**Background**
Growers on small, steep or wet plots spray by knapsack, because a tractor can't get in. A specialist maker of spraying equipment wants to offer them, through its dealers, a battery-driven multirotor drone that sprays crops. Dealers will repair it from spare parts with ordinary hand tools.

**Goals**
- Carry and spray 10 litres (10 kg) per flight.
- Spray at 3 bar through standard flat-fan tips, over a swath of at least 3 m, and empty the load within 4 minutes.
- Hover fully loaded for 8 minutes, with a fifth of the charge kept back. Hover power is 3,300 W.
- If one rotor stops, come down under control.
- Fold for transport by hand, without tools.

**Constraints**
- Volume: 200 a year.
- Factory cost: at most 4,000 euros, without batteries and hand controller. Tooling must pay at this volume.
- Supply: 44.4 V nominal, from two 22.2 V, 16 Ah packs of 170 x 70 x 76 mm, which dealers already stock.
- Open span: at most 2.3 m, to take off from a farm track.
- Folded: within a pickup bed space of 1.6 x 1.3 m, 0.7 m high.
- Mass with batteries and an empty tank: at most 18 kg, for one person to lift.
- Stands on a 15 degree side slope, full or empty.
- Takes a fully loaded landing at 3 g on one side of its landing gear.
- Works in rain, dust, spray drift and fertiliser. Anything that holds liquid must withstand common crop chemicals.
- Any filler opening takes a standard DIN 45 canister cap.

**Design reasoning**

**What has to be lifted**

I start with mass, since everything hangs on it. Ten kilograms of liquid and 3.8 kg of batteries are given. A tally by groups gives about 16.3 kg dry. Another 0.14 kg of liquid stays in the tanks, so it is 26.4 kg at take-off, or 259 N. For control I want about twice that in thrust. Six rotors at 85 N give 510 N.

Why six? Four rotors with the same total disc area would need propellers of about 800 mm and would fit the span. But when one stops, its opposite must throttle back too, and two rotors would have to lift 130 N each. With six, four remain at 65 N each, below their 85 N. Eight 650 mm propellers with 50 mm between tips need a span of about 2.48 m, over the limit. So I take six 650 mm propellers on a 700 mm radius. Neighbouring tips clear by 50 mm, and the span is 2 x (700 + 325) = 2,050 mm. Directions alternate, so opposite rotors turn opposite ways and the remaining four still balance in torque.

**A frame cut from flat stock**

A moulded fuselage would shed rain better, but its tools would fall on 200 machines a year. The cost aim decides for plates and tubes. The hub is two laser-cut 2 mm plates of 6061, 34 mm apart, with milled clamps between them. Routed phenolic walls keep out spray and carry nothing. Carbon plates and tubes would save about 1 kg, but aluminium is cheaper to buy and cut, and by my tally 18 kg leaves room for it.

Each arm is 28 x 1 mm tube in 7075. Full thrust acts 533 mm beyond the outer clamp's centre: 85 N x 0.533 m = 45 N m. With a section modulus of 553 mm3 that is 82 MPa, or about 245 MPa at the edge of the dowel hole there. This is well under the yield of about 500 MPa, but fatigue at that hole needs a test. Dowels at the hub and key screws in the sleeves keep each rotor upright.

**A joint that lift can't open**

The open span won't fit the pickup, so the arms fold 390 mm from the centre. With a horizontal hinge, lift would try to open the joint and its latch would carry the whole moment. I turn the hinge upright, so lift is parallel to it. A milled fork takes a tongue on both sides of the tube, with a hinge pin on one side and a hand screw on the other.

The moment there is 85 x 0.310 = 26 N m. The sleeve faces meet above the pins, about 13 mm up, so the two pins share 2.0 kN. In double shear the plain 5 mm hinge pin sees 26 MPa. The hand screw's lower shear plane lies in its thread, where the core sees about 40 MPa. The screw's collar presses the tongue onto the lower cheek, and an O-ring under the head resists loosening. Disc springs give the hinge friction, so a folded arm stays put.

The blades fold too. Each turns on a 5 mm shoulder screw between nylon washers. I estimate a pull of 2 kN at full speed, which is 51 MPa in double shear. A brass bush spreads it over 10 x 8 mm of the moulded root, at 25 MPa; a bare 5 mm screw would double that.

**Motors without gears**

Hover asks 43 N and about 1.4 N m per rotor at 3,300 rpm. The bought stator and magnet ring are rated at 1.55 N m. Thrust and torque both follow speed squared, so 2.7 N m at 4,600 rpm gives about 83 N. At 120 rpm/V the motor makes 0.08 N m per ampere, so the controller's 35 A limit supports that peak. The motor meets the propeller's torque directly, so I leave out a gearbox and its wear.

I make the base and bell around two 688 bearings. Thrust pulls the lower bearing against a shoulder, and the upper one floats on a wave spring. The speed controller lies in a closed pod below. Its bare underside rests on a thermal pad, so the pod's aluminium cover sheds the heat.

**Liquid on the centre line**

The load must not shift sideways as it drains, so the tanks are round and lie on the machine's axis. One tall tank would save a cap, a link pipe and a check valve. I choose two equal tanks because one smaller rotational mould makes both, 400 times a year, and a half load can go in the lower tank alone. Each is filled to a 5 litre mark. It stands 1 mm above 5 litres, because about 0.07 litres stay below the outlet pipe. They are HDPE, with FKM seals.

The upper tank hangs in bent jaws under the hub. The lower one stands on a 7075 deck between the legs. A vacuum-formed bowl under the deck carries a bought 12 V diaphragm pump. Four 02 tips ask 3.2 L/min at 3 bar, and a pump of 3 L/min would hold them at about 2.6 bar. So I take one of 3.5 L/min at 3.5 bar. It draws 5 A, and its switch on the board pulses it down to 3 bar at the tips.

The boom tubes carry the liquid themselves, which saves a hose along each. They are 14 x 1.5 mm in 6061, which suits the liquid better than 7075. At 3 bar the wall sees about 1 MPa. The outer nozzles are 190 + 800 = 990 mm from the centre. A rigid boom could bend or break on a post. Mine turns between nylon washers under 2 kN of spring load and gives way at about 5 N m, or 6 N at the outer nozzle.

**Standing on a slope**

Empty, the centre of mass is about 400 mm up. Upright legs would stand 84 mm from the middle and tip at 12 degrees. Splayed by 11 degrees, they put the skids 161 mm out, and it tips at about 22.

A 3 g landing on one skid puts 389 N on each of two legs. That acts 71 mm outside the socket's mouth: 28 N m, or 128 MPa in the 18 x 1 mm tube. Foam sleeves touch first, and solid stops follow after about 4 mm. The tube tees are moulded in glass-filled nylon, since each machine uses sixteen halves. Each half mates with its own copy, so two tools serve them all.

**Power and service**

The packs sit on the hatch cover and plug in at the rear. A board between the plates feeds each arm through its own 40 A fuse. One sheathed spiral cable runs through each arm and stretches as it folds. Hoses loop round the deck's ends to give the booms slack. The pump, electrical plugs, radios, flight controller, nozzles and standard fasteners are bought.

Assembly starts at the lower plate: leg sockets, upper tank, electronics, inner arms, upper plate. Legs, lower tank, cradle and skids follow, then the outer arms, built on the bench. Propellers go on last. Afterwards, once the packs are unplugged, six screws open the hatch to the electronics in the hub.

**Check against the brief**

- Payload 10 litres: met in level flight. The outlet pipes stand 1.5 mm above the tanks' floors and leave about 0.14 litres behind, so 10.14 - 0.14 = 10 litres are sprayed once the lines are full. Dry booms take about 0.15 litres first, so they must be primed before the tanks are filled to their marks. Tilted flight leaves more behind, so measure that before the marks are cut in the mould.
- Emptying: met by the pump's rating, 10 / 3.2 = 3.1 minutes.
- Spray at 3 bar: to be measured at the tips. The pump gives 3.5 L/min where they ask 3.2, and 3.5 - 3 = 0.5 bar is left for hoses, fittings and valves. Its current and its room under the bowl are to be checked on the bought pump.
- Swath 3 m: to be tested, because downwash shapes it.
- Hover power 3,300 W: to be tested. Six times 1.4 N m at 3,300 rpm is 2.9 kW at the shafts.
- Hover time: 44.4 V x 16 Ah x 0.8 / 3,300 W = 10.3 minutes, to be tested with the power.
- One rotor out: thrust suffices, but the other four run above rated torque. Control is to be tested, and a sum already speaks against it: these four can't steer yaw apart from roll and pitch. So the flight controller must be able to land the machine while it turns.
- Supply and packs: met, 2 x 22.2 = 44.4 V from two 16 Ah packs of 170 x 70 x 76 mm.
- Open span: met, 2.05 m.
- Folded: met, about 1.41 x 1.07 m with both booms forward, and 609 mm high.
- Folding by hand: met, with seven turns per lock screw.
- Mass: not shown. My tally of 16.3 kg is under 18 kg by less than a tenth, so a complete machine must be weighed. My own budget of 14.8 kg with the 0.6 kg hand controller is missed by 2.1 kg. That stays open: carbon would win back about 1 kg, and other parts must lose the rest.
- Slope: met by the same tally, about 22 degrees empty and more when full.
- 3 g landing: the leg tubes hold, at 128 MPa against the same yield as the arms; sockets, tees, skids and hub plate are to be tested.
- Weather and chemicals: to be tested.
- Canister caps: met, both necks carry the DIN 45 thread, 44.6 mm across at 4 mm pitch.
- Repair with hand tools: not shown. Screws join the main units, but the motors' bearings and shafts are pressed in. Whole motors must be stocked, and a dealer must try the swaps.
- Cost: not costed, so neither the 4,000 euros nor the tooling is shown to work out. Parts, labour and the tools for tanks, tees, blades and bowl must be priced at 200 a year. Flat plates, aluminium in place of carbon, one tank mould and self-mating tees serve it.

The common battery path has no fuse, and its plugs are the only isolator. A short there could start a fire, so it needs a main fuse that passes 210 A for seconds at full throttle, yet breaks a short. The packs' short-circuit current, which sets its type, and the room for it in the hub are still to be worked out. The model below has no main fuse yet, and release waits for it.

Two other weak spots stay open. The lock screws come right out, so they can be lost unless they are put back in their threads. Each needs a tether, which isn't in the model yet. Hover uses 90% of the motors' rated torque, so their heat must be measured under full load, and a stronger motor fitted if they run too hot.

design.py (build123d, millimetres) builds the pieces and their assembly, and ends with product, the parts list, where each made piece names the folder of its shop programs. Its other words: bodies: what moves as one, the first standing still; joins: how the copies of a body hold; joints: a tree, each at 0 in the pose drawn; stops: copies that meet at the end of a range; cables: drawn only; order: each copy with the way it comes from, and how far; show: about six seconds of the product at work; carries: the load of its use; yearly: how many are made in a year; spec: the ratings, loads, sizes and flows of such a product; drives: what moves each axis; tools: tool points with their payload; balances: it walks, flies, swims or balances. Part 1 of 3:

FILE: design.py
"""Six-rotor crop sprayer, 10 litres. X runs forward along the skids, Y along the boom."""
import math
from functools import cache

from build123d import *


# ---- Layout
MOTOR_R, ARM_Z = 700, 433
ARM_ANGLES = [30, 90, 150, 210, 270, 330]
PROP_ANGLES = [29, 14, 80, 75, 111, 91]
SPINS = [-1, 1, -1, 1, -1, 1]  # 1 turns anticlockwise from above
M25_CLEAR, M3_CLEAR, M4_CLEAR, M5_CLEAR, SUNK_D = 2.9, 3.4, 4.5, 5.3, 6.8
GLUE, TUBE_GLUE, BORE_GLUE = 0.05, 0.2, 0.3  # play of a bonded seat: machined, on a drawn tube, in a drawn tube
TUBE_SLIP = 0.1  # play of a drawn tube in a clamp that is still open
LEAD_IN, SMALL_LEAD_IN, PIN_LEAD_IN = 0.8, 0.5, 0.3  # chamfers at the mouths of bores
PIN_D, PIN_PRESS, PIN_HOLE = 3, 2.98, 3.1  # the dowels and key screws that clock the tubes
CLINCH_HOLE, SPONGE_T, SPONGE_GAP = 4.2, 2, 1.4  # a sponge seal, free and squeezed

# ---- Hub
HUB_R, HUB_CORNER, PLATE, HUB_GAP = 185, 8, 2, 34
HUB_FLOOR, HUB_ROOF = ARM_Z - HUB_GAP / 2, ARM_Z + HUB_GAP / 2
HUB_UNDER, HUB_TOP = HUB_FLOOR - PLATE, HUB_ROOF + PLATE
WALL_R, WALL_L, WALL_T, WALL_SEAL_W = 156.5, 128, 2, 3
WALL_H = HUB_GAP - SPONGE_GAP  # short of the roof, so that the bolts' whole pull shuts the arm clamps
TAB_X, TAB_L, TAB_H, TAB_SLOT = 36, 16, 1.9, (21, 2.4)  # the slots' open ends drain the floor
CLAMP_RS, CLAMP_T, CLAMP_W, CLAMP_BOLT, SLIT = (112, 167), 10, 44, 18, 1
ARM_PIN_L, ARM_PIN_PROUD = 8, 1.7  # one end stands in the tube's wall, the other in the lower plate
HATCH, TRAY, TRAY_PCD = (96, 25), (107, 8), 230  # hexagons, to the flats and round the corners: the way to all the electronics
BOARD_D, BOARD_T, BOARD_NOTCH, BOARD_HOLE_R, BOARD_LIFT = 138, 2, (41, 41), 62, 5
ARM_PLUG, ARM_SOCKET_R, ARM_SOCKET_L, ARM_PLUG_L, ARM_PLUG_NOSE = (15.5, 8.2), 70, 16, 9, 7  # XT60i: plus, minus and a signal pin
POLE_R, POLE_PITCH, POLE_HOLE = 58, 7.2, 2.8  # the sockets' solder pins
FUSE_R, FUSE_PEG, FUSE_PLACES = 45, 2.4, [(7.3, -1), (0, 1), (-7.3, 1)] * 2  # how far beside its arm each fuse lies, and which way it points
TERMINALS, TERMINAL, TERMINAL_HOLE, LUG_T, LUG_L = [(-50, 11), (-50, -11)], (12, 6), 5.6, 1.5, 21  # plus and minus
SIGNAL_PLUG, PUMP_PLUG = (34, 0), (-21, -46)
CONTROLLER, CONTROLLER_X, DAMPER_T = (58, 39, 17), 72, 4
RECEIVER, RADIO, RADIO_R, RADIO_ANGLES = (24, 44, 13), (28, 52, 12), 84, (60, -60)
UNIT_SOCKET, UNIT_SOCKET_PITCH = (5, 4), 10  # width and depth of the sockets in their tops
AERIAL_AT, AERIAL_THREAD, AERIAL_HOLE, AERIAL_L, AERIAL_LEAN = (145, 25), (6.35, 0.706), 6.5, 85, 35  # SMA bulkhead, 1/4-36
LEAD_HOLE, LEAD_WAY, PUMP_LEAD_AT, MAST_LEAD_AT = 8, 5, (-62, -126), (142, 27)

# ---- Arms
ARM_D, ARM_WALL, ARM_START, FOLD_R = 28, 1, 102, 390
ARM_SEAT = ARM_D + TUBE_SLIP
SLEEVE_R, EAR_Y, EAR_R, PINCH_Y, PINCH_SEAT, PINCH_BORE = 16, 19, 5, 19.5, 4, 6
KEY_Y, KEY_FLAT, KEY_CORNER = 19, 5, 1.5  # a ridge across from the slit takes the key screw, which keeps the rotor upright
KNUCKLE_L, KNUCKLE_HEAD, KNUCKLE_WEB, KNUCKLE_WAY, KNUCKLE_PINCH, KNUCKLE_KEY = 46, 12, 10, 20, (26, 39), 28
LUG_Y, LUG_R, LUG_GAP, FORK_H, TONGUE_H, TONGUE_PLAY, LUG_FILLET = 26, 5.5, 0.3, 20, 10, 0.2, 3.5
HINGE_D, HINGE_RUN, LOCK_RUN = 5, 5.05, 5.1
HINGE_HEAD, HINGE_SLOT, HINGE_L, HINGE_THREAD = 7, (1.2, 1.5), 26, 10.5
HINGE_SPRING = (5.2, 10, 2.1)  # 650 N between tongue and fork: 1.4 N m of friction holds a folded arm
FOLD = 2 * math.degrees(math.atan((LUG_R + LUG_GAP) / LUG_R))  # the square backs of the lugs meet
LOCK_RING, RING_GAP = (6.5, 1.5), 1.2  # an O-ring, squeezed by a fifth under the head, keeps the lock screw from shaking loose
LOCK_HEAD, LOCK_COLLAR, LOCK_PITCH, LOCK_THREAD, LOCK_TIP = (14, 9), (7, (FORK_H - TONGUE_H) / 2 + RING_GAP), 0.8, 7, 0.6
LOCK_L, LOCK_TOP, COLLAR_RUN = (FORK_H + TONGUE_H) / 2 + LOCK_TIP, LOCK_COLLAR[1] + LOCK_HEAD[1], LOCK_COLLAR[0] + 0.1
LOCK_BAR, LOCK_BAR_PRESS, LOCK_BAR_Z = (4, 30), 3.98, LOCK_TOP - 4  # two fingers give it 1.2 N m
LOCK_TURNS = math.ceil((FORK_H + LOCK_TIP) / LOCK_PITCH)  # seven turns free it; it is lifted out, and stows in its own thread
SAW_R, SLIT_RUN = 20, 15  # the slitting saw, and how far past the sleeve's mouth its arbor goes
SAW_Y = 1.5 - SAW_R - ARM_D / 2

# ---- Motor mount, from the motor's axis at the height of the arm's axis
POD_R, POD_H, POD_WALL, POD_DECK, COVER_T = 37.5, 16.5, 2, 3, 2
MOUNT_NECK, MOUNT_END, MOUNT_SEAT, MOUNT_PINCH, MOUNT_KEY = 40, 85, 43, (64, 78), 56
MOUNT_WAY, MOUNT_WAY_Z, GROMMET_DEPTH, BUNDLE_D = (20, 10), 7, 7, 7  # the arm's plug passes the way
COVER_PCD, COVER_BOSS = 67, 3.5
ESC_D, ESC_T, ESC_NOTCH, ESC_SCREW_Y = 69, 1.6, 4.2, 24.5
THERMAL_D, THERMAL_T, THERMAL_HOLE = 58, 0.5, 3
ESC_LEADS = [(-27, 4), (-27, -4), (-21, 0.6)]  # pads for plus, minus and throttle
PHASE_R, PHASE_PITCH, PHASE_D, PHASE_PLUG, PHASE_PIN, PHASE_SOCKET_H = 24.5, 9, 2.6, (25, 6), (3.5, 6), 7.4
SEAL_W, SEAL_T, SEAL_SQUEEZE = 3, 2, 0.3

# ---- Motor, from the top of its mount: 62 x 18 stator, 24 slots, 28 poles
MOTOR_D, MOTOR_H, MOTOR_PCD, MOTOR_PILOT = 75, 32, 32, (22, 2)
BASE_T, BASE_BOSS, BASE_TUBE, BASE_WAY = 3, (40, 7.5), (26, 27), 14
BASE_VENT, BASE_VENT_R = 16, 29  # open to the rim: 570 mm2 with the slit under the bell
BEARING, BEARING_ZS, WAVE_SPRING = (8, 16, 5), (3, 22), (14, 15.8, 0.8)  # 688
SEAT_R, FLOAT_R, JOURNAL_R = (BEARING[1] - 0.008) / 2, (BEARING[1] + 0.012) / 2, (BEARING[0] - 0.01) / 2  # N7 below, G6 above, g6
STATOR_D, STATOR_H, STATOR_YOKE, END_TURN, SLOTS, POLES = 62, 18, 39, 2.5, 24, 28
RING_D, RING_WALL, RING_H, RING_Z, MAGNET = 72, 2, 21, 6, (2.5, 5.5)
BELL_RIM, BELL_CAP, BELL_HUB, PROP_PCD = 4, 3, (30, 38), 22
SPOKES, SPOKE_W, VENT_RS = 8, 5, (18, 32)
SHAFT_HEAD, SHAFT_PRESS, SHAFT_FILLET, SPACER_D = (12, 2.5), 0.03, 0.6, 10
SHAFT_FOOT = BEARING_ZS[0] + 0.5  # short of the lower bearing's face, so that the end screw clamps both inner rings

# ---- Propeller
PROP_R, PIVOT_R, YOKE_T, YOKE_END, PROP_CAP_T = 325, 32, 3, 8, 2.5
ROOT_W, ROOT_T, PIVOT_HOLE, BLADE_WASHER = 30, 8, 5.2, (15, 1)
ROOT_WEB, ROOT_RIB, ROOT_CORES = 4, 3, [(0, 0, 11.5), (24, 0, 10.5)]  # the root is cored from both faces
BLADE_EYE, BUSH_BORE = 10, 5.1  # round a moulded-in bush; a blade's pull, 2000 N at full speed, is 15 MPa in the eye and 48 at its edge
BLADE_SHANK_D, BLADE_SHANK_L, BLADE_BOLT_HEAD = 5, 15, (9, 4, 3)  # the blade bolt's plain shank ends inside the cap, so that the nut sets the blade's friction
BLADE_THREAD, BLADE_THREAD_PITCH, BLADE_BOLT_L = 4, 0.7, BLADE_SHANK_L + 8
YOKE_GAP = ROOT_T + 2 * BLADE_WASHER[1]
BLADE_FOLD = int(180 - math.degrees(math.asin((BELL_HUB[0] + ROOT_W) / 2 / PIVOT_R)))  # the shank meets the yoke's boss
# radius, leading edge, trailing edge, blade angle, thickness, thickness at the edges, camber
BLADE_NECK = [(54, ROOT_W / 2, -ROOT_W / 2, 0, ROOT_T, ROOT_T, 0), (68, 16, -18, 7, 6.4, 4.2, 0.3), (82, 19, -24, 13, 5.2, 2.1, 0.9),
              (96, 23, -32, 16, 4.6, 1.3, 1.6), (110, 25, -38, 17, 4.4, 1, 2)]
CHORD_STEPS = [0, 0.06, 0.18, 0.36, 0.58, 0.8, 1]
BLADE_WING = [BLADE_NECK[-1], (153, 25, -34, 13, 4, 1, 2), (196, 22, -29, 10, 3.6, 1, 1.7), (239, 19, -24, 8.5, 3, 1, 1.4),
              (282, 16, -19, 7, 2.5, 1, 1), (PROP_R, 11, -13, 6, 1.8, 1, 0.6)]

# ---- Landing gear
LEG_D, RAIL_D, TUBE_WALL, SPLAY = 18, 16, 1, 11
LEG_SEAT, RAIL_SEAT = LEG_D + TUBE_SLIP, RAIL_D + TUBE_SLIP
LEG_X, LEG_Y = (CLAMP_RS[1] * f(math.radians(ARM_ANGLES[0])) for f in (math.cos, math.sin))
SKID_L, FOAM_D, FOAM_L, BRACE_Z = 650, 34, 140, 118.5
SKID_Z = FOAM_D / 2
SOCKET_FLANGE, SOCKET_H, SOCKET_R, SOCKET_BACK, SOCKET_SCREW_R, LEG_START = 6, 32, 11.5, 12, 145, 4
SOCKET_PINCH, SOCKET_SAW = (-7.5, -26), (-20, -30)  # Y and Z from the leg's top
LEG_PIN_AT, LEG_PIN_L = 14, 24
TEE_L, TEE_REACH, TEE_WALL, TEE_GAP, TEE_BOSS, TEE_BOSS_H, TEE_SCREWS = 36, 42, 2.5, 0.6, 6.4, (6, 8), (9, 32)
TEE_CLEAR, TEE_PILOT, DRAFT = 3.2, 2.4, 1
TEE_PIP, TEE_PIP_AT, PIP_HOLE = (4, 1.6), 24, 4.2  # each half keys both tubes
TEE_BUMP = (4, 2, 2.5)  # solid stops under the skid, which touch only after 4 mm of foam: across, proud, high

# ---- Tanks, from the face that they stand on
TANK_R, TANK_WALL, TANK_PITCH, TANK_FILLET = 156, 2.5, 130, 8
TANK_FOOT_R, TANK_CONE, TANK_SIDE, TANK_TOP_R, TANK_SHOULDER, TANK_H = 108, 30, 108, 118, 118, 120
SUMP_R, SUMP_H, PORT_D, PIPE_D, BARB_D = 45, 4, 20, 16, 17.4
GROMMET_T, GROMMET_LIP, GROMMET_BORE = 1.5, 3, 15.2
GROMMET_L = GROMMET_T + TANK_WALL + GROMMET_LIP
STACK_RING, STACK_SQUEEZE = (170, 204, 16), 2.3  # squeezed so far from each side, it takes up the scatter of the tanks' heights
LINK_BORE, LINK_COLLAR, LINK_SLIDE, BARB_L, CHECK_VALVE = 13, (22, 1), 2.5, 2.5, (7, 16)
STUD, STUD_R, STUD_ANGLES = (8, 5), 140, [60, 120, 240, 300]
FOOT_STUDS, STUD_HOLE, STUD_GRIP = (150, 110), 8.6, 7.5  # they stand in the deck, or in the stack ring
SCALE_ANGLE, SCALE_ZS, SCALE_RELIEF, TICK_LS = 236, (35, 101), 0.6, (12, 30)
RATED_LITRES, RATED_LEVEL = 5, 78.5  # each tank is filled to its long tick, 1 mm above 5 litres for what stays below the outlet pipe
NECK_D, NECK_ROOT, NECK_L, NECK_TILT, NECK_BLEND = 41.6, (-125, 64), 128, 45, 5
NECK_PITCH, NECK_TURNS, THREAD_H, THREAD_START, THREAD_PLAY = 4, 2, 1.5, 11, 0.4  # DIN 45 canister thread
CAP_D, CAP_H, CAP_T, CAP_RIBS, GASKET_T, GASKET_SQUEEZE = 50, 19, 2.5, 12, 2, 0.4
CAP_BORE, CAP_LIFT = NECK_D + 2 * (THREAD_H + THREAD_PLAY), GASKET_T - GASKET_SQUEEZE
HANGER_ANGLES, HANGER_R, HANGER_W, HANGER_END, HANGER_FLANGE = [50, 130, 230, 310], 162, 18, 245, 130
HANGER_SCREW_RS, HANGER_SCREW_ZS, HANGER_WINDOW = (137, 149), (308, 350), (249, 296, 10)
HANGER_FOOT = (23, 4)
JAW_W, JAW_END = 40, 14
SHEET, BEND_R, REST_LIPS = 2, 2, (38, 28)

# ---- Cradle and pump
DECK_T, DECK_W, DECK_END, DECK_TONGUE, BRACE_CLAMP_X = 3, 130, 160, 48, 52
DECK_WINDOW, DECK_WINDOW_Y = (68, 58), 89
BRACE_CLAMP, BRACE_BOLT = (32, 21), 12
DECK_Z = BRACE_Z + BRACE_CLAMP[1] / 2
DECK_TOP = DECK_Z + DECK_T
BOWL_R, BOWL_FLOOR_R, BOWL_SIDE, BOWL_T, BOWL_DRAFT, BOWL_POST, BOWL_POST_D = 107, 86, 18, 2, 4, 30, 6
BOWL_SCREWS, BOWL_WAY = (84, 136), 30  # beside the pump, so that the bowl comes off from below with the pump on it
BOWL_Z = DECK_Z - BOWL_POST - BOWL_T
PUMP_AT, PUMP_DROP, PUMP_FEET, PUMP_FOOT_T, PUMP_PORT = (-74, 38), 29, ((48, 100), 29), 5, 38
PUMP_Z = BOWL_Z - PUMP_DROP

# ---- Boom, from its pivot
BOOM_D, BOOM_WALL, BOOM_X, BOOM_Y, BOOM_SWEEPS, BOOM_END, NOZZLE_XS = 14, 1.5, 28, 190, (9, 0), 810, (325, 800)
ROOT_SIDE, ROOT_TAIL, ROOT_L, ROOT_SEAT, BOOM_WASHER = 18, 10, 75, 44, 1
ROOT_PORT_X, ROOT_WAY, ROOT_WAY_END = 36, 8, 30
BOOM_GAP = ROOT_SIDE + 2 * BOOM_WASHER
BOOM_Z = DECK_TOP + BOOM_GAP / 2
BOOM_PIVOT, POST_D, NOZZLE_FEED, PLUG_L = 5.1, 8, 4, 7
BOOM_POSTS = [(s * (ROOT_SIDE + POST_D) / 2, (ROOT_SIDE + POST_D) / 2) for s in (1, -1)]  # forward and inward: the stops, ahead and astern
BOOM_SPRING = (5.2, 15, 5.4)  # 2 kN: a boom holds 5 N m, and then gives way to either side

# ---- Batteries, masts and transmitter
PACK, PACK_PAD, PACK_PAD_X, STRAP = (170, 70, 76), (54, 130, 2), 41, (22, 1.2)
LOOP_Y, LOOP_BAR, LOOP_SCREWS, LOOP_FOOT = 74, 3, 40, (7, 2)  # the strap's footman loops
TRAY_Z = HUB_TOP + SPONGE_GAP
TRAY_TOP = TRAY_Z + PLATE
PACK_Z = TRAY_TOP + PACK_PAD[2]
PLUG_AT, PLUG_BODY, PLUG_SCREWS, PLUG_DROP, PLUG_RISE, PLUG_H = (-135, 24), (14, 30), 38, 14, 8, 18  # QS8
MAST_D, MAST_FOOT, MAST_SOCKET, MAST_SEAT, MAST_LS, PUCK = 6, (10, 4), (11, 20), 5, (138, 106), (58, 14)
TIE, MAST_LEAD_D, MAST_TIE_Z, PUMP_LEAD_D, LEAD_LEG, LEG_TIE_ZS = (2.5, 1), 3, 62, 2.2, 1, (350, 190)
HANDSET, HANDSET_TURN, HANDSET_AT = (158, 136, 47), 20, (10, -6)


def sin(degrees):
    return math.sin(math.radians(degrees))


def cos(degrees):
    return math.cos(math.radians(degrees))


def tan(degrees):
    return math.tan(math.radians(degrees))


def polar(r, degrees, across=0):
    return r * cos(degrees) - across * sin(degrees), r * sin(degrees) + across * cos(degrees)


def leg_y(z):
    return LEG_Y + (HUB_UNDER - z) * tan(SPLAY)


def leg_run(z):
    return (HUB_UNDER - z) / cos(SPLAY)


UP, DOWN = (Align.CENTER, Align.CENTER, Align.MIN), (Align.CENTER, Align.CENTER, Align.MAX)
CUT = Mode.SUBTRACT


def belt(*circles):
    """The face that a belt encloses round circles (x, y, r), given anticlockwise."""
    normals = []
    for (x, y, r), (u, v, s) in zip(circles, circles[1:] + circles[:1]):
        normals.append(math.atan2(v - y, u - x) - math.acos((r - s) / math.hypot(u - x, v - y)))
    rim = lambda c, a: Vector(c[0] + c[2] * math.cos(a), c[1] + c[2] * math.sin(a))
    edges = []
    for k, circle in enumerate(circles):
        a, b = normals[k - 1], normals[k]
        edges.append(Edge.make_three_point_arc(rim(circle, a), rim(circle, a + (b - a) % math.tau / 2), rim(circle, b)))
        edges.append(Edge.make_line(rim(circle, b), rim(circles[(k + 1) % len(circles)], b)))
    return Face(Wire(edges))


def rounded(points):
    """A polygon's face; a third number rounds that corner."""
    with BuildSketch(mode=Mode.PRIVATE) as outline:
        Polygon(*[p[:2] for p in points], align=None)
        for p in points:
            if len(p) > 2:
                fillet(outline.vertices().sort_by_distance((*p[:2], 0))[0], p[2])
    return outline.sketch


def turned(points):
    """The half section (r, z) of a round piece, ready to revolve about Z."""
    return Plane.XZ * rounded(points)


def inset(points, t):
    """A polyline moved by t to its left; corner radii follow."""
    ways = [(Vector(b[:2]) - Vector(a[:2])).normalized() for a, b in zip(points, points[1:])]
    moved = []
    for p, a, b in zip(points, ways[:1] + ways, ways + ways[-1:]):
        q = Vector(p[:2]) + Vector(-a.Y - b.Y, a.X + b.X) * t / (1 + a.dot(b))
        moved.append((q.X, q.Y, *[r - math.copysign(1, a.cross(b).Z) * t for r in p[2:]]))
    return moved


def holes(points, d, depth=None, z=0):
    """Upright holes in the piece being built: through, or so deep below z."""
    with Locations(*[(x, y, z) for x, y in points]):
        Cylinder(d / 2, depth or 1000, align=DOWN if depth else (Align.CENTER,) * 3, mode=CUT)


def lead_in(mouth, d, size=LEAD_IN):
    """Chamfers a bore of the piece being built; the mouth's Z points into it."""
    with Locations(mouth):
        Cone(d / 2 + size, d / 2, size, align=UP, mode=CUT)


def ring_of(count, pcd, start=0):
    return [polar(pcd / 2, start + 360 * k / count) for k in range(count)]


def corners_of(length, width):
    return [(a * length / 2, b * width / 2) for a in (1, -1) for b in (1, -1)]


def tube(d, wall, length):
    with BuildPart() as piece:
        with BuildSketch():
            Circle(d / 2)
            Circle(d / 2 - wall, mode=CUT)
        extrude(amount=length)
    return piece.part


# ---- Hub

LEG_ARMS, MAST_ARMS = [0, 2, 3, 5], [0, 5]
WALL_ANGLES = [a + 30 for a in ARM_ANGLES]
CLAMP_HOLES = [(k, r, s) for k in range(6) for r in CLAMP_RS for s in (CLAMP_BOLT, -CLAMP_BOLT)]
SOCKET_HOLES = [polar(SOCKET_SCREW_R, ARM_ANGLES[k], s) for k in LEG_ARMS for s in (CLAMP_BOLT, -CLAMP_BOLT)]
HANGER_HOLES = [polar(r, a) for a in HANGER_ANGLES for r in HANGER_SCREW_RS]
PLUG_PLACES = [(PLUG_AT[0], s * PLUG_AT[1]) for s in (1, -1)]
PLUG_HOLES = [(x, y + s * PLUG_SCREWS / 2) for x, y in PLUG_PLACES for s in (1, -1)]
MAST_LEADS = [polar(MAST_LEAD_AT[0], ARM_ANGLES[k], s * MAST_LEAD_AT[1]) for k, s in zip(MAST_ARMS, (-1, 1))]
BOARD_HOLES, TRAY_HOLES = [polar(BOARD_HOLE_R, a) for a in WALL_ANGLES if a % 180], ring_of(6, TRAY_PCD)
LOOP_HOLES, LOOP_Z = corners_of(LOOP_SCREWS, 2 * LOOP_Y), STRAP[1] + LOOP_BAR / 2
AERIALS = [(AERIAL_AT[0], s * AERIAL_AT[1]) for s in (1, -1)]


def hub_outline():
    with BuildSketch(mode=Mode.PRIVATE) as outline:
        RegularPolygon(HUB_R, 6, rotation=ARM_ANGLES[0])
        fillet(outline.vertices(), HUB_CORNER)
        with Locations(*[polar(r, ARM_ANGLES[k], s) for k, r, s in CLAMP_HOLES]):
            Circle(M3_CLEAR / 2, mode=CUT)
    return outline.sketch


def hatch_outline(flat, corner):
    """A hexagon whose flats face the arms."""
    return rounded([(*polar(flat / cos(30), a), corner) for a in WALL_ANGLES])


def make_lower_plate():
    with BuildPart() as plate:
        extrude(hub_outline(), PLATE)
        with BuildSketch():
            with PolarLocations(WALL_R, 6), Locations((0, TAB_X), (0, -TAB_X)):
                SlotOverall(*TAB_SLOT, rotation=90)
        extrude(amount=PLATE, mode=CUT)
        holes([polar(r, a) for r in CLAMP_RS for a in ARM_ANGLES], PIN_HOLE)
        holes(SOCKET_HOLES + HANGER_HOLES, M3_CLEAR)
        holes(BOARD_HOLES, CLINCH_HOLE)
        holes(AERIALS, AERIAL_HOLE)
        holes([PUMP_LEAD_AT], LEAD_HOLE)
    return plate.part


def make_upper_plate():
    with BuildPart() as plate:
        extrude(hub_outline(), PLATE)
        with BuildSketch():
            with Locations(*PLUG_PLACES):
                RectangleRounded(PLUG_BODY[0] + 0.4, PLUG_BODY[1] + 0.4, 1.5)
            add(hatch_outline(*HATCH))
        extrude(amount=PLATE, mode=CUT)
        holes(TRAY_HOLES, CLINCH_HOLE)
        holes(PLUG_HOLES, M25_CLEAR)
        holes(MAST_LEADS, LEAD_HOLE)
    return plate.part


def countersunk(points, z):
    """Holes for sunk M3 screws in the piece being built."""
    with Locations(*[(x, y, z) for x, y in points]):
        CounterSinkHole(M3_CLEAR / 2, SUNK_D / 2, counter_sink_angle=90)


def make_battery_tray():  # the hatch's cover
    with BuildPart() as tray:
        extrude(hatch_outline(*TRAY), PLATE)
        holes(TRAY_HOLES + LOOP_HOLES, M3_CLEAR)
    return tray.part


def make_hatch_gasket():
    with BuildPart() as gasket:
        extrude(hatch_outline(*TRAY), SPONGE_T)
        extrude(hatch_outline(*HATCH), SPONGE_T, mode=CUT)
        holes(TRAY_HOLES, M4_CLEAR)
    return gasket.part


def make_hub_wall():  # a cover that bears no load
    with BuildPart() as wall:
        with BuildSketch() as outline:
            Rectangle(WALL_L, WALL_H, align=(Align.CENTER, Align.MIN))
            with Locations((TAB_X, 0), (-TAB_X, 0)):
                Rectangle(TAB_L, 2 * TAB_H)
            fillet([v for v in outline.vertices() if abs(v.X) < WALL_L / 2 - 1 and abs(v.Y) < 0.01], 1.2)
        extrude(amount=WALL_T)
    return wall.part


def wall_seal():
    with BuildPart() as strip:
        Box(WALL_SEAL_W, WALL_L - 2, SPONGE_T, align=DOWN)
    return strip.part


def slit_clamp(bore, width, height, bolt, pin=None):
    """A block round a tube along X, slit on one side; the two upright bolts that fix it draw it shut."""
    with BuildPart() as clamp:
        with BuildSketch(Plane.YZ):
            RectangleRounded(width, height, 1)
            Circle(bore / 2, mode=CUT)
            Rectangle(width, SLIT, align=(Align.MIN, Align.CENTER), mode=CUT)
        extrude(amount=CLAMP_T / 2, both=True)
        for side in (1, -1):
            lead_in(Pos(side * CLAMP_T / 2, 0, 0) * Rot(0, -side * 90, 0), bore, SMALL_LEAD_IN)
        holes([(0, bolt), (0, -bolt)], M3_CLEAR)
        if pin:
            holes([(0, 0)], pin)
    return clamp.part


def make_arm_clamp():
    return slit_clamp(ARM_SEAT, CLAMP_W, HUB_GAP, CLAMP_BOLT, PIN_PRESS)


def make_distribution_board():
    with BuildPart() as board:
        with BuildSketch():
            Circle(BOARD_D / 2)
            with Locations((BOARD_NOTCH[0], 0)):  # for the flight controller
                RectangleRounded(BOARD_D, BOARD_NOTCH[1], 4, align=(Align.MIN, Align.CENTER), mode=CUT)
        extrude(amount=BOARD_T)
        holes(BOARD_HOLES, 3.2)
        holes(TERMINALS, TERMINAL_HOLE)
        holes([polar(POLE_R, a, s * POLE_PITCH / 2) for a in ARM_ANGLES for s in (1, -1)], POLE_HOLE)
        holes([polar(FUSE_R, a, beside) for a, (beside, _) in zip(ARM_ANGLES, FUSE_PLACES)], FUSE_PEG)
    return board.part


def keyed(less=0):
    """The section of an arm's plug across X, so much smaller all round; two cut corners key it."""
    w, h, cut = ARM_PLUG[0] / 2 - less, ARM_PLUG[1] / 2 - less, 2
    return Plane.YZ * rounded([(w, -h), (w, h), (cut - w, h), (-w, h - cut), (-w, cut - h), (cut - w, -h)])


def make_arm_socket():  # bought; its mouth faces +X
    with BuildPart() as socket:
        extrude(keyed(), ARM_SOCKET_L, dir=(-1, 0, 0))
        extrude(keyed(1), ARM_PLUG_NOSE + 0.5, dir=(-1, 0, 0), mode=CUT)
    return socket.part


def make_arm_plug():  # bought
    with BuildPart() as plug:
        extrude(keyed(), ARM_PLUG_L, dir=(1, 0, 0))
        extrude(keyed(0.98), ARM_PLUG_NOSE, dir=(-1, 0, 0))
    return plug.part


def make_cable_lug():  # bought; its barrel points to -X
    barrel = 7.5
    with BuildPart() as lug:
        extrude(belt((0, 0, TERMINAL[0] / 2), (-LUG_L / 2, 0, barrel / 2)), LUG_T, dir=(0, 0, 1))
        with Locations((-LUG_L, 0, barrel / 2)):
            Cylinder(barrel / 2, LUG_L - 9, rotation=(0, 90, 0), align=UP)
        holes([(0, 0)], M5_CLEAR)
    return lug.part


def make_aerial():
    """Bought whip on a bulkhead socket, hung under the plate and leaning toward +X"""
    knee = -12
    with BuildPart() as aerial:
        Cylinder(AERIAL_THREAD[0] / 2, 7, align=UP)
        with BuildSketch():
            RegularPolygon(5.5, 6, major_radius=False)
        extrude(amount=-3)
        Cylinder(4.5, -knee, align=DOWN)
        with Locations(Pos(0, 0, knee) * Rot(0, -AERIAL_LEAN, 0)):
            Sphere(4.8)
            Cone(2.5, 4, AERIAL_L, align=DOWN)
    return aerial.part


def aerial_nut():
    with BuildPart() as nut:
        with BuildSketch():
            RegularPolygon(4, 6, major_radius=False)
        extrude(amount=2)
        holes([(0, 0)], AERIAL_THREAD[0])
    return nut.part


def pad(length, width, thickness):
    with BuildPart() as piece:
        with BuildSketch():
            RectangleRounded(length, width, 4)
        extrude(amount=thickness)
    return piece.part


def make_controller_pad():
    return pad(*CONTROLLER[:2], DAMPER_T)


def make_battery_pad():
    return pad(*PACK_PAD)


def cased_unit(length, width, height, rows=1):
    """Bought electronics, with rows of keyed sockets in its top."""
    with BuildPart() as case:
        Box(length, width, height, align=UP)
        fillet(case.edges().filter_by(Axis.Z), 4)
        chamfer(case.edges().group_by(Axis.Z)[-1], 1)
        with Locations((0, 0, height)), GridLocations(2 * UNIT_SOCKET_PITCH, 0, rows, 1):
            Box(UNIT_SOCKET[0], 3 * UNIT_SOCKET_PITCH, UNIT_SOCKET[1], align=DOWN, mode=CUT)
    return case.part


# ---- Arms

def keyed_tube(d, wall, length, drillings):
    """A tube along Z with holes (z, direction in degrees, diameter), each through one wall."""
    with BuildPart() as piece:
        add(tube(d, wall, length))
        for z, angle, size in drillings:
            with Locations(Pos(0, 0, z) * Rot(0, 0, angle)):
                Cylinder(size / 2, d, rotation=(0, 90, 0), align=UP, mode=CUT)
    return piece.part


INNER_HOLES = [*[(r - ARM_START, 0, PIN_HOLE) for r in CLAMP_RS], (FOLD_R - KNUCKLE_KEY - ARM_START, 90, PIN_HOLE)]
OUTER_HOLES = [(x - KNUCKLE_WEB, 90, PIN_HOLE) for x in (KNUCKLE_KEY, MOTOR_R - FOLD_R - MOUNT_KEY)]


def make_inner_tube():
    return keyed_tube(ARM_D, ARM_WALL, FOLD_R - KNUCKLE_WEB - ARM_START, INNER_HOLES)


def make_outer_tube():
    return keyed_tube(ARM_D, ARM_WALL, MOTOR_R - MOUNT_SEAT - FOLD_R - KNUCKLE_WEB, OUTER_HOLES)


def sleeve(mouth, root):
    """The outside of a pinch sleeve along X, with its ear and its ridge."""
    ridge = [(KEY_Y - KEY_CORNER, s * KEY_FLAT / 2, KEY_CORNER) for s in (-1, 1)]
    return Solid.extrude(Plane.YZ.offset(mouth) * belt(*ridge, (0, 0, SLEEVE_R), (-EAR_Y, 0, EAR_R), (0, 0, SLEEVE_R)), (root - mouth, 0, 0))


def pinch(mouth, seat, screws, key):
    """Bore, slit and screw holes of that sleeve, in the piece being built."""
    inward = math.copysign(1, seat - mouth)
    with Locations(((mouth + seat) / 2, 0, 0)):
        Cylinder(ARM_SEAT / 2, abs(seat - mouth), rotation=(0, 90, 0), mode=CUT)
    lead_in(Pos(mouth, 0, 0) * Rot(0, inward * 90, 0), ARM_SEAT)
    extrude(belt((mouth - inward * SAW_R, SAW_Y, SAW_R), (mouth + inward * SLIT_RUN, SAW_Y, SAW_R)), SLIT / 2, both=True, mode=CUT)
    points = [(x, -PINCH_Y) for x in screws]
    holes(points, 3)
    holes(points, M3_CLEAR, SLEEVE_R, SLEEVE_R)
    holes(points, PINCH_BORE, SLEEVE_R - PINCH_SEAT, SLEEVE_R)
    with Locations((key, 0, 0)):
        Cylinder(PIN_D / 2, KEY_Y, rotation=(-90, 0, 0), align=UP, mode=CUT)


def winged(height):
    """A knuckle's section: the sleeve's circle with a wing to each side."""
    with BuildSketch(mode=Mode.PRIVATE) as section:
        Circle(SLEEVE_R)
        Rectangle(2 * (LUG_Y + LUG_R), height)
        fillet([v for v in section.vertices() if abs(v.X) < SLEEVE_R and abs(abs(v.Y) - height / 2) < 0.01], LUG_FILLET)
    return section.sketch


def lug_plan(way):
    """A knuckle from above: its head lies toward way, its two lugs stand out beyond the joint's face."""
    with BuildSketch(mode=Mode.PRIVATE) as plan:
        with Locations((way * KNUCKLE_L / 2, 0)):
            Rectangle(KNUCKLE_L, 2 * (LUG_Y + LUG_R))
        with Locations((0, LUG_Y), (0, -LUG_Y)):
            Circle(LUG_R)
        fillet([v for v in plan.vertices() if abs(v.X) < 0.01 and abs(v.Y) < LUG_Y], LUG_FILLET)
    return plan.sketch


def knuckle(way, lug_h):
    back = way * (LUG_R + LUG_GAP)
    with BuildPart() as half:
        extrude(Plane.YZ.offset(back) * winged(FORK_H), KNUCKLE_HEAD - abs(back), dir=(way, 0, 0))
        extrude(Plane.YZ.offset(back) * winged(lug_h), abs(back), dir=(-way, 0, 0))
        with BuildSketch(Plane.YZ):
            Rectangle(2 * (LUG_Y + LUG_R), lug_h)
        extrude(amount=-way * LUG_R)
        extrude(lug_plan(way), SLEEVE_R + 1, both=True, mode=Mode.INTERSECT)
        add(sleeve(way * KNUCKLE_L, way * KNUCKLE_HEAD))
        pinch(way * KNUCKLE_L, way * KNUCKLE_WEB, [way * x for x in KNUCKLE_PINCH], way * KNUCKLE_KEY)
        Cylinder(KNUCKLE_WAY / 2, 2 * KNUCKLE_L, rotation=(0, 90, 0), mode=CUT)
        lead_in(Rot(0, way * 90, 0), KNUCKLE_WAY)
    return half.part


def make_knuckle_fork():
    with BuildPart() as fork:
        add(knuckle(-1, FORK_H))
        with Locations((0, 0, -TONGUE_H / 2)):  # the tongue lies on the lower cheeks
            Box(2 * (LUG_R + LUG_GAP), 4 * LUG_Y, TONGUE_H + TONGUE_PLAY, align=UP, mode=CUT)
        holes([(0, -LUG_Y)], HINGE_RUN)
        holes([(0, LUG_Y)], HINGE_D)  # M5 in the lower cheek
        holes([(0, LUG_Y), (0, -LUG_Y)], COLLAR_RUN, FORK_H / 2, FORK_H / 2)
        for y in (LUG_Y, -LUG_Y):
            lead_in(Pos(0, y, FORK_H / 2) * Rot(180, 0, 0), COLLAR_RUN, PIN_LEAD_IN)
    return fork.part


def make_knuckle_tongue():
    with BuildPart() as tongue:
        add(knuckle(1, TONGUE_H))
        for y, d in ((-LUG_Y, HINGE_RUN), (LUG_Y, LOCK_RUN)):
            holes([(0, y)], d)
            lead_in(Pos(0, y, TONGUE_H / 2) * Rot(180, 0, 0), d, PIN_LEAD_IN)
    return tongue.part


# The shank pins the tongue, and the collar presses it onto the fork's lower cheek.
LOCK_SECTION = [(0, -LOCK_L), (HINGE_D / 2 - LOCK_TIP, -LOCK_L), (HINGE_D / 2, LOCK_TIP - LOCK_L), (HINGE_D / 2, 0), (LOCK_COLLAR[0] / 2, 0), (LOCK_COLLAR[0] / 2, LOCK_COLLAR[1]),
                (LOCK_HEAD[0] / 2 - 0.5, LOCK_COLLAR[1]), (LOCK_HEAD[0] / 2, LOCK_COLLAR[1] + 0.5), (LOCK_HEAD[0] / 2, LOCK_TOP - 0.5),
                (LOCK_HEAD[0] / 2 - 0.5, LOCK_TOP), (0, LOCK_TOP)]


def round_piece(section):
    with BuildPart() as piece:
        revolve(turned(section), Axis.Z)
    return piece.part


def make_lock_screw():
    with BuildPart() as piece:
        revolve(turned(LOCK_SECTION), Axis.Z)
        with Locations((0, 0, LOCK_BAR_Z)):
            Cylinder(LOCK_BAR_PRESS / 2, LOCK_BAR[1], rotation=(0, 90, 0), mode=CUT)
    return piece.part


HINGE_SECTION = [(0, -HINGE_L), (HINGE_D / 2 - LOCK_TIP, -HINGE_L), (HINGE_D / 2, LOCK_TIP - HINGE_L), (HINGE_D / 2, 0), (LOCK_COLLAR[0] / 2, 0),
                 (LOCK_COLLAR[0] / 2, HINGE_HEAD - 0.5), (LOCK_COLLAR[0] / 2 - 0.5, HINGE_HEAD), (0, HINGE_HEAD)]


def make_hinge_pin():
    """Its head slides in the fork's upper cheek; nut and disc springs draw it down on the tongue."""
    with BuildPart() as pin:
        revolve(turned(HINGE_SECTION), Axis.Z)
        with Locations((0, 0, HINGE_HEAD)):
            Box(2 * LOCK_COLLAR[0], *HINGE_SLOT, align=DOWN, mode=CUT)
    return pin.part


COVER_HOLES, MOTOR_HOLES = ring_of(4, COVER_PCD, 45), ring_of(4, MOTOR_PCD, 45)
ESC_HOLES = [(0, ESC_SCREW_Y), (0, -ESC_SCREW_Y)]
COVER_THREAD, PILOT_BORE = 8, MOTOR_PILOT[0] + 0.1
SEAL_SLOT = [size + 2 * SEAL_W for size in PHASE_PLUG]


def make_motor_mount():
    with BuildPart() as mount:
        with BuildSketch() as plan:
            Circle(POD_R)
            Rectangle(MOUNT_NECK, 2 * (EAR_Y + EAR_R), align=(Align.MAX, Align.CENTER))
            fillet([v for v in plan.vertices() if -MOUNT_NECK + 1 < v.X < -1 and abs(v.Y) > 1], 7)
        extrude(amount=POD_H)
        add(sleeve(-MOUNT_END, -MOUNT_NECK))
        pinch(-MOUNT_END, -MOUNT_SEAT, [-x for x in MOUNT_PINCH], -MOUNT_KEY)
        with BuildSketch() as room:  # for the speed controller
            Circle(POD_R - POD_WALL)
            with Locations(*COVER_HOLES):
                Circle(COVER_BOSS, mode=CUT)
            fillet([v for v in room.vertices() if min(abs(v.X), abs(v.Y)) > 1 and math.hypot(v.X, v.Y) > POD_R - POD_WALL - 0.01], 3.5)
        extrude(amount=POD_H - POD_DECK, mode=CUT)
        with BuildSketch(Plane.YZ.offset(-MOUNT_SEAT)):
            with Locations((0, MOUNT_WAY_Z)):
                SlotOverall(*MOUNT_WAY)
        extrude(amount=MOUNT_SEAT / 2, mode=CUT)
        with BuildSketch():
            Circle(PILOT_BORE / 2)
            with Locations((PHASE_R, 0)):
                SlotOverall(*SEAL_SLOT, rotation=90)
        extrude(amount=POD_H, mode=CUT)
        lead_in(Pos(0, 0, POD_H) * Rot(180, 0, 0), PILOT_BORE, SMALL_LEAD_IN)
        holes(MOTOR_HOLES, M4_CLEAR)
        holes(COVER_HOLES, 2.5, COVER_THREAD, COVER_THREAD)
    return mount.part


def make_mount_cover():
    with BuildPart() as cover:
        Cylinder(POD_R, COVER_T, align=UP)
        holes(COVER_HOLES + ESC_HOLES, M25_CLEAR)
    return cover.part


def make_speed_controller():
    with BuildPart() as board:
        with BuildSketch() as outline:
            Circle(ESC_D / 2)
            with Locations(*COVER_HOLES):
                Circle(ESC_NOTCH, mode=CUT)
            fillet([v for v in outline.vertices() if min(abs(v.X), abs(v.Y)) > 1 and math.hypot(v.X, v.Y) > ESC_D / 2 - 0.01], 3.5)
        extrude(amount=ESC_T)
        holes(ESC_HOLES, 2.7)
    return board.part


def make_thermal_pad():
    with BuildPart() as disc:
        Cylinder(THERMAL_D / 2, THERMAL_T, align=UP)
        holes(ESC_HOLES, THERMAL_HOLE)
    return disc.part


PHASE_YS, PHASE_JOINT = (-PHASE_PITCH, 0, PHASE_PITCH), THERMAL_T + ESC_T + PHASE_SOCKET_H
PHASE_PLUG_H = POD_H + BASE_T - PHASE_JOINT
SEAL_SIZE, SEAL_HOLE = [size + 2 * SEAL_SQUEEZE for size in SEAL_SLOT], [size - 2 * SEAL_SQUEEZE for size in PHASE_PLUG]


def oval(size, height):
    with BuildPart(mode=Mode.PRIVATE) as piece:
        with BuildSketch():
            SlotOverall(*size, rotation=90)
        extrude(amount=height)
    return piece.part


def make_lead_seal():  # squeezed between the slot and the motor's plug, it keeps spray out of the pod
    with BuildPart() as seal:
        add(oval(SEAL_SIZE, SEAL_T))
        add(oval(SEAL_HOLE, SEAL_T), mode=CUT)
    return seal.part


def make_phase_plug():
    """Bought; the slot in the motor's base holds and keys it"""
    with BuildPart() as plug:
        add(oval(PHASE_PLUG, PHASE_PLUG_H))
        with Locations(*[(0, y) for y in PHASE_YS]):
            Cylinder(PHASE_PIN[0] / 2, PHASE_PIN[1], align=DOWN)
        chamfer(plug.edges().group_by(Axis.Z)[0], LEAD_IN)
    return plug.part


def make_phase_socket():
    """Bought; it goes onto the motor's plug as the cover is shut"""
    with BuildPart() as socket:
        add(oval(PHASE_PLUG, -PHASE_SOCKET_H))
        holes([(0, y) for y in PHASE_YS], PHASE_PIN[0] - 0.03, PHASE_PIN[1] + 0.5)
    return socket.part


def cable_grommet():
    with BuildPart() as grommet:
        add(oval([size + 0.3 for size in MOUNT_WAY], GROMMET_DEPTH))
        holes([(0, 0)], BUNDLE_D)
    return grommet.part


# ---- Motor

BASE_OUTSIDE = [(MOTOR_PILOT[0] / 2 - 0.4, -MOTOR_PILOT[1]), (MOTOR_PILOT[0] / 2, 0.4 - MOTOR_PILOT[1]), (MOTOR_PILOT[0] / 2, 0),
                (MOTOR_D / 2, 0), (MOTOR_D / 2, BASE_T), (BASE_BOSS[0] / 2, BASE_T), (BASE_BOSS[0] / 2, BASE_BOSS[1]),
                (BASE_TUBE[0] / 2, BASE_BOSS[1]), (BASE_TUBE[0] / 2, BASE_TUBE[1] - 0.5), (BASE_TUBE[0] / 2 - 0.5, BASE_TUBE[1])]
WAVE_Z = BEARING_ZS[1] - WAVE_SPRING[2]  # the upper outer ring floats on a wave spring
BASE_INSIDE = [(FLOAT_R + 0.3, BASE_TUBE[1]), (FLOAT_R, BASE_TUBE[1] - 0.3), (FLOAT_R, WAVE_Z), (BASE_WAY / 2, WAVE_Z),
               (BASE_WAY / 2, BEARING_ZS[0] + BEARING[2]), (SEAT_R, BEARING_ZS[0] + BEARING[2]), (SEAT_R, 0.3 - MOTOR_PILOT[1]), (SEAT_R + 0.3, -MOTOR_PILOT[1])]
BASE_VENTS, PHASE_SLOT = range(60, 301, 40), [size + 2 * GLUE for size in PHASE_PLUG]


def make_motor_base():
    with BuildPart() as base:
        revolve(turned(BASE_OUTSIDE + BASE_INSIDE), Axis.Z)
        holes(MOTOR_HOLES, 4)
        with BuildSketch(Plane.XY.offset(BASE_T)):
            with Locations((PHASE_R, 0)):
                SlotOverall(*PHASE_SLOT, rotation=90)
            for angle in BASE_VENTS:
                add(belt(*[(*polar(r, angle), BASE_VENT / 2) for r in (BASE_VENT_R, MOTOR_D / 2)]))
        extrude(amount=-BASE_T, mode=CUT)
    return base.part


def make_stator():  # bought, wound and varnished
    middle = (STATOR_YOKE + STATOR_D) / 4
    with BuildPart() as stator:
        with BuildSketch():
            Circle(STATOR_D / 2)
            Circle(STATOR_D / 2 - 1.2, mode=CUT)
            with PolarLocations(STATOR_D / 2, SLOTS, start_angle=180 / SLOTS):
                Rectangle(4, 2, mode=CUT)
            Circle(STATOR_YOKE / 2)
            with PolarLocations(middle - 0.5, SLOTS):
                Rectangle((STATOR_D - STATOR_YOKE) / 2, 2.6)
            Circle((BASE_TUBE[0] + GLUE) / 2, mode=CUT)
        extrude(amount=STATOR_H)
        with PolarLocations(middle, SLOTS), Locations((0, 0, STATOR_H / 2)):
            Box(8, 5, STATOR_H + 2 * END_TURN)
    return stator.part


def make_magnet_ring():  # bought with the stator
    with BuildPart() as ring:
        add(tube(RING_D, RING_WALL, RING_H))
        with PolarLocations(RING_D / 2 - RING_WALL - MAGNET[0] / 2 + 0.25, POLES), Locations((0, 0, RING_H / 2)):
            Box(MAGNET[0] + 0.5, MAGNET[1], STATOR_H)
    return ring.part


BELL_UNDER = MOTOR_H - BELL_CAP
BELL_OUTSIDE = [(MOTOR_D / 2, BELL_RIM), (MOTOR_D / 2, MOTOR_H - 1.5), (MOTOR_D / 2 - 1.5, MOTOR_H), (BELL_HUB[0] / 2, MOTOR_H),
                (BELL_HUB[0] / 2, BELL_HUB[1] - 0.5), (BELL_HUB[0] / 2 - 0.5, BELL_HUB[1])]
BELL_INSIDE = [(BEARING[0] / 2 + LEAD_IN, BELL_HUB[1]), (BEARING[0] / 2, BELL_HUB[1] - LEAD_IN), (BEARING[0] / 2, BELL_UNDER), (RING_D / 2 - 1, BELL_UNDER),
               (RING_D / 2 - 1, RING_Z + RING_H), ((RING_D + GLUE) / 2, RING_Z + RING_H), ((RING_D + GLUE) / 2, BELL_RIM + 0.4), ((RING_D + GLUE) / 2 + 0.4, BELL_RIM)]
PROP_HOLES = ring_of(4, PROP_PCD, 45)


def make_motor_bell():
    with BuildPart() as bell:
        revolve(turned(BELL_OUTSIDE + BELL_INSIDE), Axis.Z)
        with BuildSketch(Plane.XY.offset(BELL_UNDER)) as vents:
            Circle(VENT_RS[1])
            Circle(VENT_RS[0], mode=CUT)
            with PolarLocations(MOTOR_D / 4, SPOKES):
                Rectangle(MOTOR_D / 2, SPOKE_W, mode=CUT)
            fillet(vents.vertices(), 3.5)
        extrude(amount=BELL_CAP, mode=CUT)
        holes(PROP_HOLES, 3)
    return bell.part


SHAFT_THREAD = 10
SHAFT_OUTSIDE = [(JOURNAL_R - 0.3, SHAFT_FOOT), (JOURNAL_R, SHAFT_FOOT + 0.3), (JOURNAL_R, BELL_UNDER - 1),
                 ((BEARING[0] + SHAFT_PRESS) / 2, BELL_UNDER), ((BEARING[0] + SHAFT_PRESS) / 2, BELL_HUB[1], SHAFT_FILLET), (SHAFT_HEAD[0] / 2, BELL_HUB[1]),
                 (SHAFT_HEAD[0] / 2, BELL_HUB[1] + SHAFT_HEAD[1] - 0.5), (SHAFT_HEAD[0] / 2 - 0.5, BELL_HUB[1] + SHAFT_HEAD[1])]


def make_motor_shaft():
    top, foot = SHAFT_OUTSIDE[-1][1], SHAFT_FOOT
    return round_piece(SHAFT_OUTSIDE + [(0, top), (0, foot + SHAFT_THREAD), (2.5, foot + SHAFT_THREAD), (2.5, foot)])


SPACER_BORE, SPACER_H = BEARING[0] + 0.1, BELL_UNDER - BASE_TUBE[1]
SLEEVE_H = BEARING_ZS[1] - BEARING_ZS[0] - BEARING[2]


def make_shaft_spacer():
    return washer(SPACER_BORE, SPACER_D, SPACER_H)


def make_bearing_sleeve():  # between the inner rings
    return washer(SPACER_BORE, SPACER_D, SLEEVE_H)


# ---- Propeller

PIVOTS, YOKE_BORE = [(PIVOT_R, 0), (-PIVOT_R, 0)], SHAFT_HEAD[0] + 0.1


def yoke_outline():
    return belt((PIVOT_R, 0, YOKE_END), (0, 0, BELL_HUB[0] / 2 + 0.5), (-PIVOT_R, 0, YOKE_END), (0, 0, BELL_HUB[0] / 2 + 0.5))


def make_prop_yoke():
    with BuildPart() as yoke:
        extrude(yoke_outline(), YOKE_T, dir=(0, 0, 1))
        Cylinder(BELL_HUB[0] / 2, YOKE_T + YOKE_GAP, align=UP)
        holes([(0, 0)], YOKE_BORE)
        lead_in(Location(), YOKE_BORE, SMALL_LEAD_IN)
        holes(PROP_HOLES, M3_CLEAR)
        holes(PIVOTS, PIVOT_HOLE)
    return yoke.part


def make_prop_cap():
    with BuildPart() as cap:
        extrude(yoke_outline(), PROP_CAP_T, dir=(0, 0, 1))
        holes([(0, 0)], SHAFT_HEAD[0])
        holes(PROP_HOLES, M3_CLEAR)
        holes(PIVOTS, PIVOT_HOLE)
    return cap.part


def blade_line(row, spin, side):
    """Points from the leading to the trailing edge: on the back (side 1), the face (-1) or midway (0)."""
    r, lead, trail, angle, thick, edge, camber = row
    points = []
    for f in CHORD_STEPS:
        y, swell = lead + (trail - lead) * f, 2.6 * math.sqrt(f) * (1 - f)
        z = y * tan(angle) + 4 * camber * f * (1 - f) + side * (edge + (thick - edge) * swell) / 2
        points.append(Vector(r - PIVOT_R, spin * y, z))
    return points


def blade_section(row, spin):
    back, face = (blade_line(row, spin, side) for side in (1, -1))
    return Face(Wire([Edge.make_spline(back, parameters=CHORD_STEPS), Edge.make_line(back[-1], face[-1]),
                      Edge.make_spline(face[::-1], parameters=[1 - f for f in CHORD_STEPS[::-1]]), Edge.make_line(face[0], back[0])]))

def blade(spin):
    with BuildPart() as piece:
        with BuildSketch():
            Circle(ROOT_W / 2)
            Rectangle(BLADE_NECK[0][0] - PIVOT_R, ROOT_W, align=(Align.MIN, Align.CENTER))
        extrude(amount=ROOT_T / 2, both=True)
        for rows in (BLADE_NECK, BLADE_WING):
            loft([blade_section(row, spin) for row in rows])
        holes([(0, 0)], BLADE_EYE)
        with BuildSketch(Plane.XY.offset(ROOT_WEB / 2)) as cores:
            add(belt(*ROOT_CORES))
            Circle(BLADE_EYE / 2 + ROOT_RIB, mode=CUT)
            Rectangle(PROP_R, ROOT_RIB, mode=CUT)
            fillet([v for v in cores.vertices() if abs(v.Y) < ROOT_RIB], 1)
        pockets = extrude(amount=ROOT_T, mode=CUT)
        mirror(pockets, Plane.XY, mode=CUT)
    return piece.part


def make_blade_cw():
    return blade(-1)


def make_blade_ccw():
    return blade(1)


def make_blade_bush():
    return washer(BUSH_BORE, BLADE_EYE, ROOT_T)


# ---- Landing gear

SOCKET_BOLTS = [polar(r - CLAMP_RS[1], ARM_ANGLES[0], s) for r in (CLAMP_RS[1], SOCKET_SCREW_R) for s in (CLAMP_BOLT, -CLAMP_BOLT)]


def leg_socket(hand):
    """Hangs under a corner of the hub; the leg leans toward +Y."""
    lean, corner = round(SOCKET_H * tan(SPLAY)), 2
    bolts = [(hand * x, y) for x, y in SOCKET_BOLTS]
    rim = [(*bolts[1], 5), (0, lean, SOCKET_R + 1), (*bolts[0], 5), (*bolts[2], 5), (*bolts[3], 5)]
    with BuildPart() as socket:
        extrude(belt(*rim[::hand]), SOCKET_FLANGE, dir=(0, 0, -1))
        extrude(belt((0, lean, SOCKET_R), *[(s * (SOCKET_R - corner), corner - SOCKET_BACK, corner) for s in (-1, 1)]), SOCKET_H, dir=(0, 0, -1))
        with Locations(Rot(SPLAY, 0, 0) * Pos(0, 0, -LEG_START)):
            Cylinder(LEG_SEAT / 2, 2 * SOCKET_H, align=DOWN, mode=CUT)
        extrude(Plane.YZ * belt((*SOCKET_SAW, SAW_R), (SOCKET_SAW[0], -2 * SOCKET_H, SAW_R)), SLIT / 2, both=True, mode=CUT)
        with Locations((0, *SOCKET_PINCH)):
            Cylinder(3 / 2, 3 * SOCKET_R, rotation=(0, 90, 0), mode=CUT)
            Cylinder(M3_CLEAR / 2, 2 * SOCKET_R, rotation=(0, hand * 90, 0), align=UP, mode=CUT)
        with Locations(Rot(SPLAY, 0, 0) * Pos(0, 0, -LEG_PIN_AT)):
            Cylinder(PIN_PRESS / 2, LEG_PIN_L, rotation=(0, 90, 0), mode=CUT)
        holes(bolts, 3, SOCKET_FLANGE)
    return socket.part


def make_leg_socket_a():
    return leg_socket(1)


def make_leg_socket_b():
    return leg_socket(-1)


LEG_L = leg_run(SKID_Z) - LEG_START - RAIL_D / 2 - 0.5
BRACE_L = 2 * LEG_X - LEG_D - 1


def pip_holes(*places):
    return [(z, angle, PIP_HOLE) for z in places for angle in (90, 270)]


LEG_HOLES = [*[(LEG_PIN_AT - LEG_START, angle, PIN_HOLE) for angle in (0, 180)], *pip_holes(leg_run(BRACE_Z) - LEG_START, leg_run(SKID_Z) - TEE_PIP_AT - LEG_START)]
SKID_HOLES = pip_holes(*[SKID_L / 2 + s * LEG_X for s in (-1, 1)])
BRACE_PIP_HOLES = pip_holes(*[BRACE_L / 2 + s * (LEG_X - TEE_PIP_AT) for s in (-1, 1)])


def make_leg():
    return keyed_tube(LEG_D, TUBE_WALL, LEG_L, LEG_HOLES)


def make_skid():
    return keyed_tube(RAIL_D, TUBE_WALL, SKID_L, SKID_HOLES)


def make_brace():
    return keyed_tube(RAIL_D, TUBE_WALL, BRACE_L, BRACE_PIP_HOLES)


FOAM_BORE = RAIL_D - 0.5


def make_skid_sleeve():
    return tube(FOAM_D, (FOAM_D - FOAM_BORE) / 2, FOAM_L)


def tee_screws(run, branch):
    """The two screws that pass through a half; the other half, turned over, brings two more."""
    x, y = ((d + TEE_BOSS) / 2 + 0.1 for d in (branch, run))
    on_skid = run == RAIL_D  # there they lie above the run, clear of the ground
    return [(x, y) if on_skid else (TEE_SCREWS[0], -y), (x, TEE_SCREWS[1])]


def tee_tubes(run, branch, more=0):
    """The two tubes that meet in a tee, so much thicker: the run along X, the branch along +Y."""
    r, root, neck = branch / 2 + more, min(run, branch) / 2 + more - 1, run / 2 + 0.4 + 2 * more
    with BuildPart(mode=Mode.PRIVATE) as tubes:
        Cylinder(run / 2 + more, 2 * TEE_L, rotation=(0, 90, 0))
        revolve(rounded([(0, 0), (root, 0), (r, neck), (r, TEE_REACH + 5), (0, TEE_REACH + 5)]), Axis.Y)
    return tubes.part


def tee_bounds():
    """A half's joint face and its three ends, with their draft."""
    with BuildPart(mode=Mode.PRIVATE) as bounds:
        with BuildSketch(Plane.XY.offset(TEE_GAP / 2)):
            with Locations((0, TEE_REACH)):
                Rectangle(TEE_L, 2 * TEE_REACH, align=(Align.CENTER, Align.MAX))
        extrude(amount=LEG_D, taper=DRAFT)
    return bounds.part


def tee_half(run, branch):
    with BuildPart() as half:
        add(tee_tubes(run, branch, TEE_WALL))
        add(tee_bounds(), mode=Mode.INTERSECT)
        for side, height in zip((1, -1), TEE_BOSS_H):
            with Locations(*[(side * x, y, TEE_GAP / 2) for x, y in tee_screws(run, branch)]):
                Cone(TEE_BOSS / 2, TEE_BOSS / 2 - height * tan(DRAFT), height, align=UP)
        if run == RAIL_D:
            across, proud, height = TEE_BUMP
            with Locations(*[(s * TEE_SCREWS[0], across / 2 - proud - TEE_WALL - run / 2, TEE_GAP / 2) for s in (1, -1)]):
                Cone(across / 2, across / 2 - height * tan(DRAFT), height, align=UP)
        add(tee_tubes(run, branch), mode=CUT)
        for y, d in ((0, run), (TEE_PIP_AT, branch)):
            with Locations((0, y, d / 2 - TEE_PIP[1])):
                Cone(TEE_PIP[0] / 2 - 2 * TEE_PIP[1] * tan(DRAFT), TEE_PIP[0] / 2, TEE_PIP[1] + 0.5, align=UP)
        holes(tee_screws(run, branch), TEE_CLEAR)
        holes([(-x, y) for x, y in tee_screws(run, branch)], TEE_PILOT)
    return half.part


def make_skid_tee():
    return tee_half(RAIL_D, LEG_D)


def make_brace_tee():
    return tee_half(LEG_D, RAIL_D)


# ---- Tanks

TANK_SECTION = [(0, -SUMP_H), (SUMP_R - 2 * SUMP_H, -SUMP_H, 6), (SUMP_R, 0, 6), (TANK_FOOT_R, 0, TANK_FILLET), (TANK_R, TANK_CONE, TANK_FILLET),
                (TANK_R, TANK_SIDE, TANK_FILLET), (TANK_TOP_R, TANK_SHOULDER, 30), (2 * PORT_D, TANK_H, 100), (0, TANK_H)]
NECK = Pos(NECK_ROOT[0], 0, NECK_ROOT[1]) * Rot(0, -NECK_TILT, 0)
TANK_ZS = [DECK_TOP, DECK_TOP + TANK_PITCH]


def thread_rib(root, way, z):
    """The canister thread from that height up, standing outward (way 1) or inward (-1) from that radius."""
    section = turned([(root + way * r, z + s * w) for r, w, s in ((-0.2, 1.3, -1), (THREAD_H, 0.4, -1), (THREAD_H, 0.4, 1), (-0.2, 1.3, 1))]).face()
    return Solid.sweep(section, Wire([Edge.make_helix(NECK_PITCH, NECK_TURNS * NECK_PITCH, root, center=(0, 0, z))]), is_frenet=True)


def level_scale():
    """A seam with a tick for each litre beside it, engraved in the mould."""
    litre, root = 1e6 / math.pi / (TANK_R - TANK_WALL) ** 2, TANK_R - SCALE_RELIEF

    def ridge(length, turn):
        with BuildPart(mode=Mode.PRIVATE) as piece:
            with BuildSketch(Plane.YZ.offset(root)):
                Rectangle(length, 7 * SCALE_RELIEF, rotation=turn)
            extrude(amount=2 * SCALE_RELIEF, taper=55)
        return piece.part

    ticks = [Rot(0, 0, SCALE_ANGLE + math.degrees((length / 2 + 3) / TANK_R)) * Pos(0, 0, RATED_LEVEL + (n - RATED_LITRES) * litre) * ridge(length, 0)
             for n in range(2, 7) for length in [TICK_LS[n == RATED_LITRES]]]
    return [Rot(0, 0, SCALE_ANGLE) * Pos(0, 0, sum(SCALE_ZS) / 2) * ridge(SCALE_ZS[1] - SCALE_ZS[0], 90), *ticks]


def tank_body(wall=0, longer=0):
    """The tank's outside, or with wall the room in it."""
    with BuildPart(mode=Mode.PRIVATE) as body:
        revolve(turned(inset(TANK_SECTION, wall)), Axis.Z)
        with Locations(NECK):
            Cylinder(NECK_D / 2 - wall, NECK_L + longer, align=UP)
        fillet(body.edges().filter_by(GeomType.BSPLINE), NECK_BLEND + wall)
        if not wall:
            add(NECK * thread_rib(NECK_D / 2, 1, NECK_L - THREAD_START))
            add(level_scale())
    return body.part
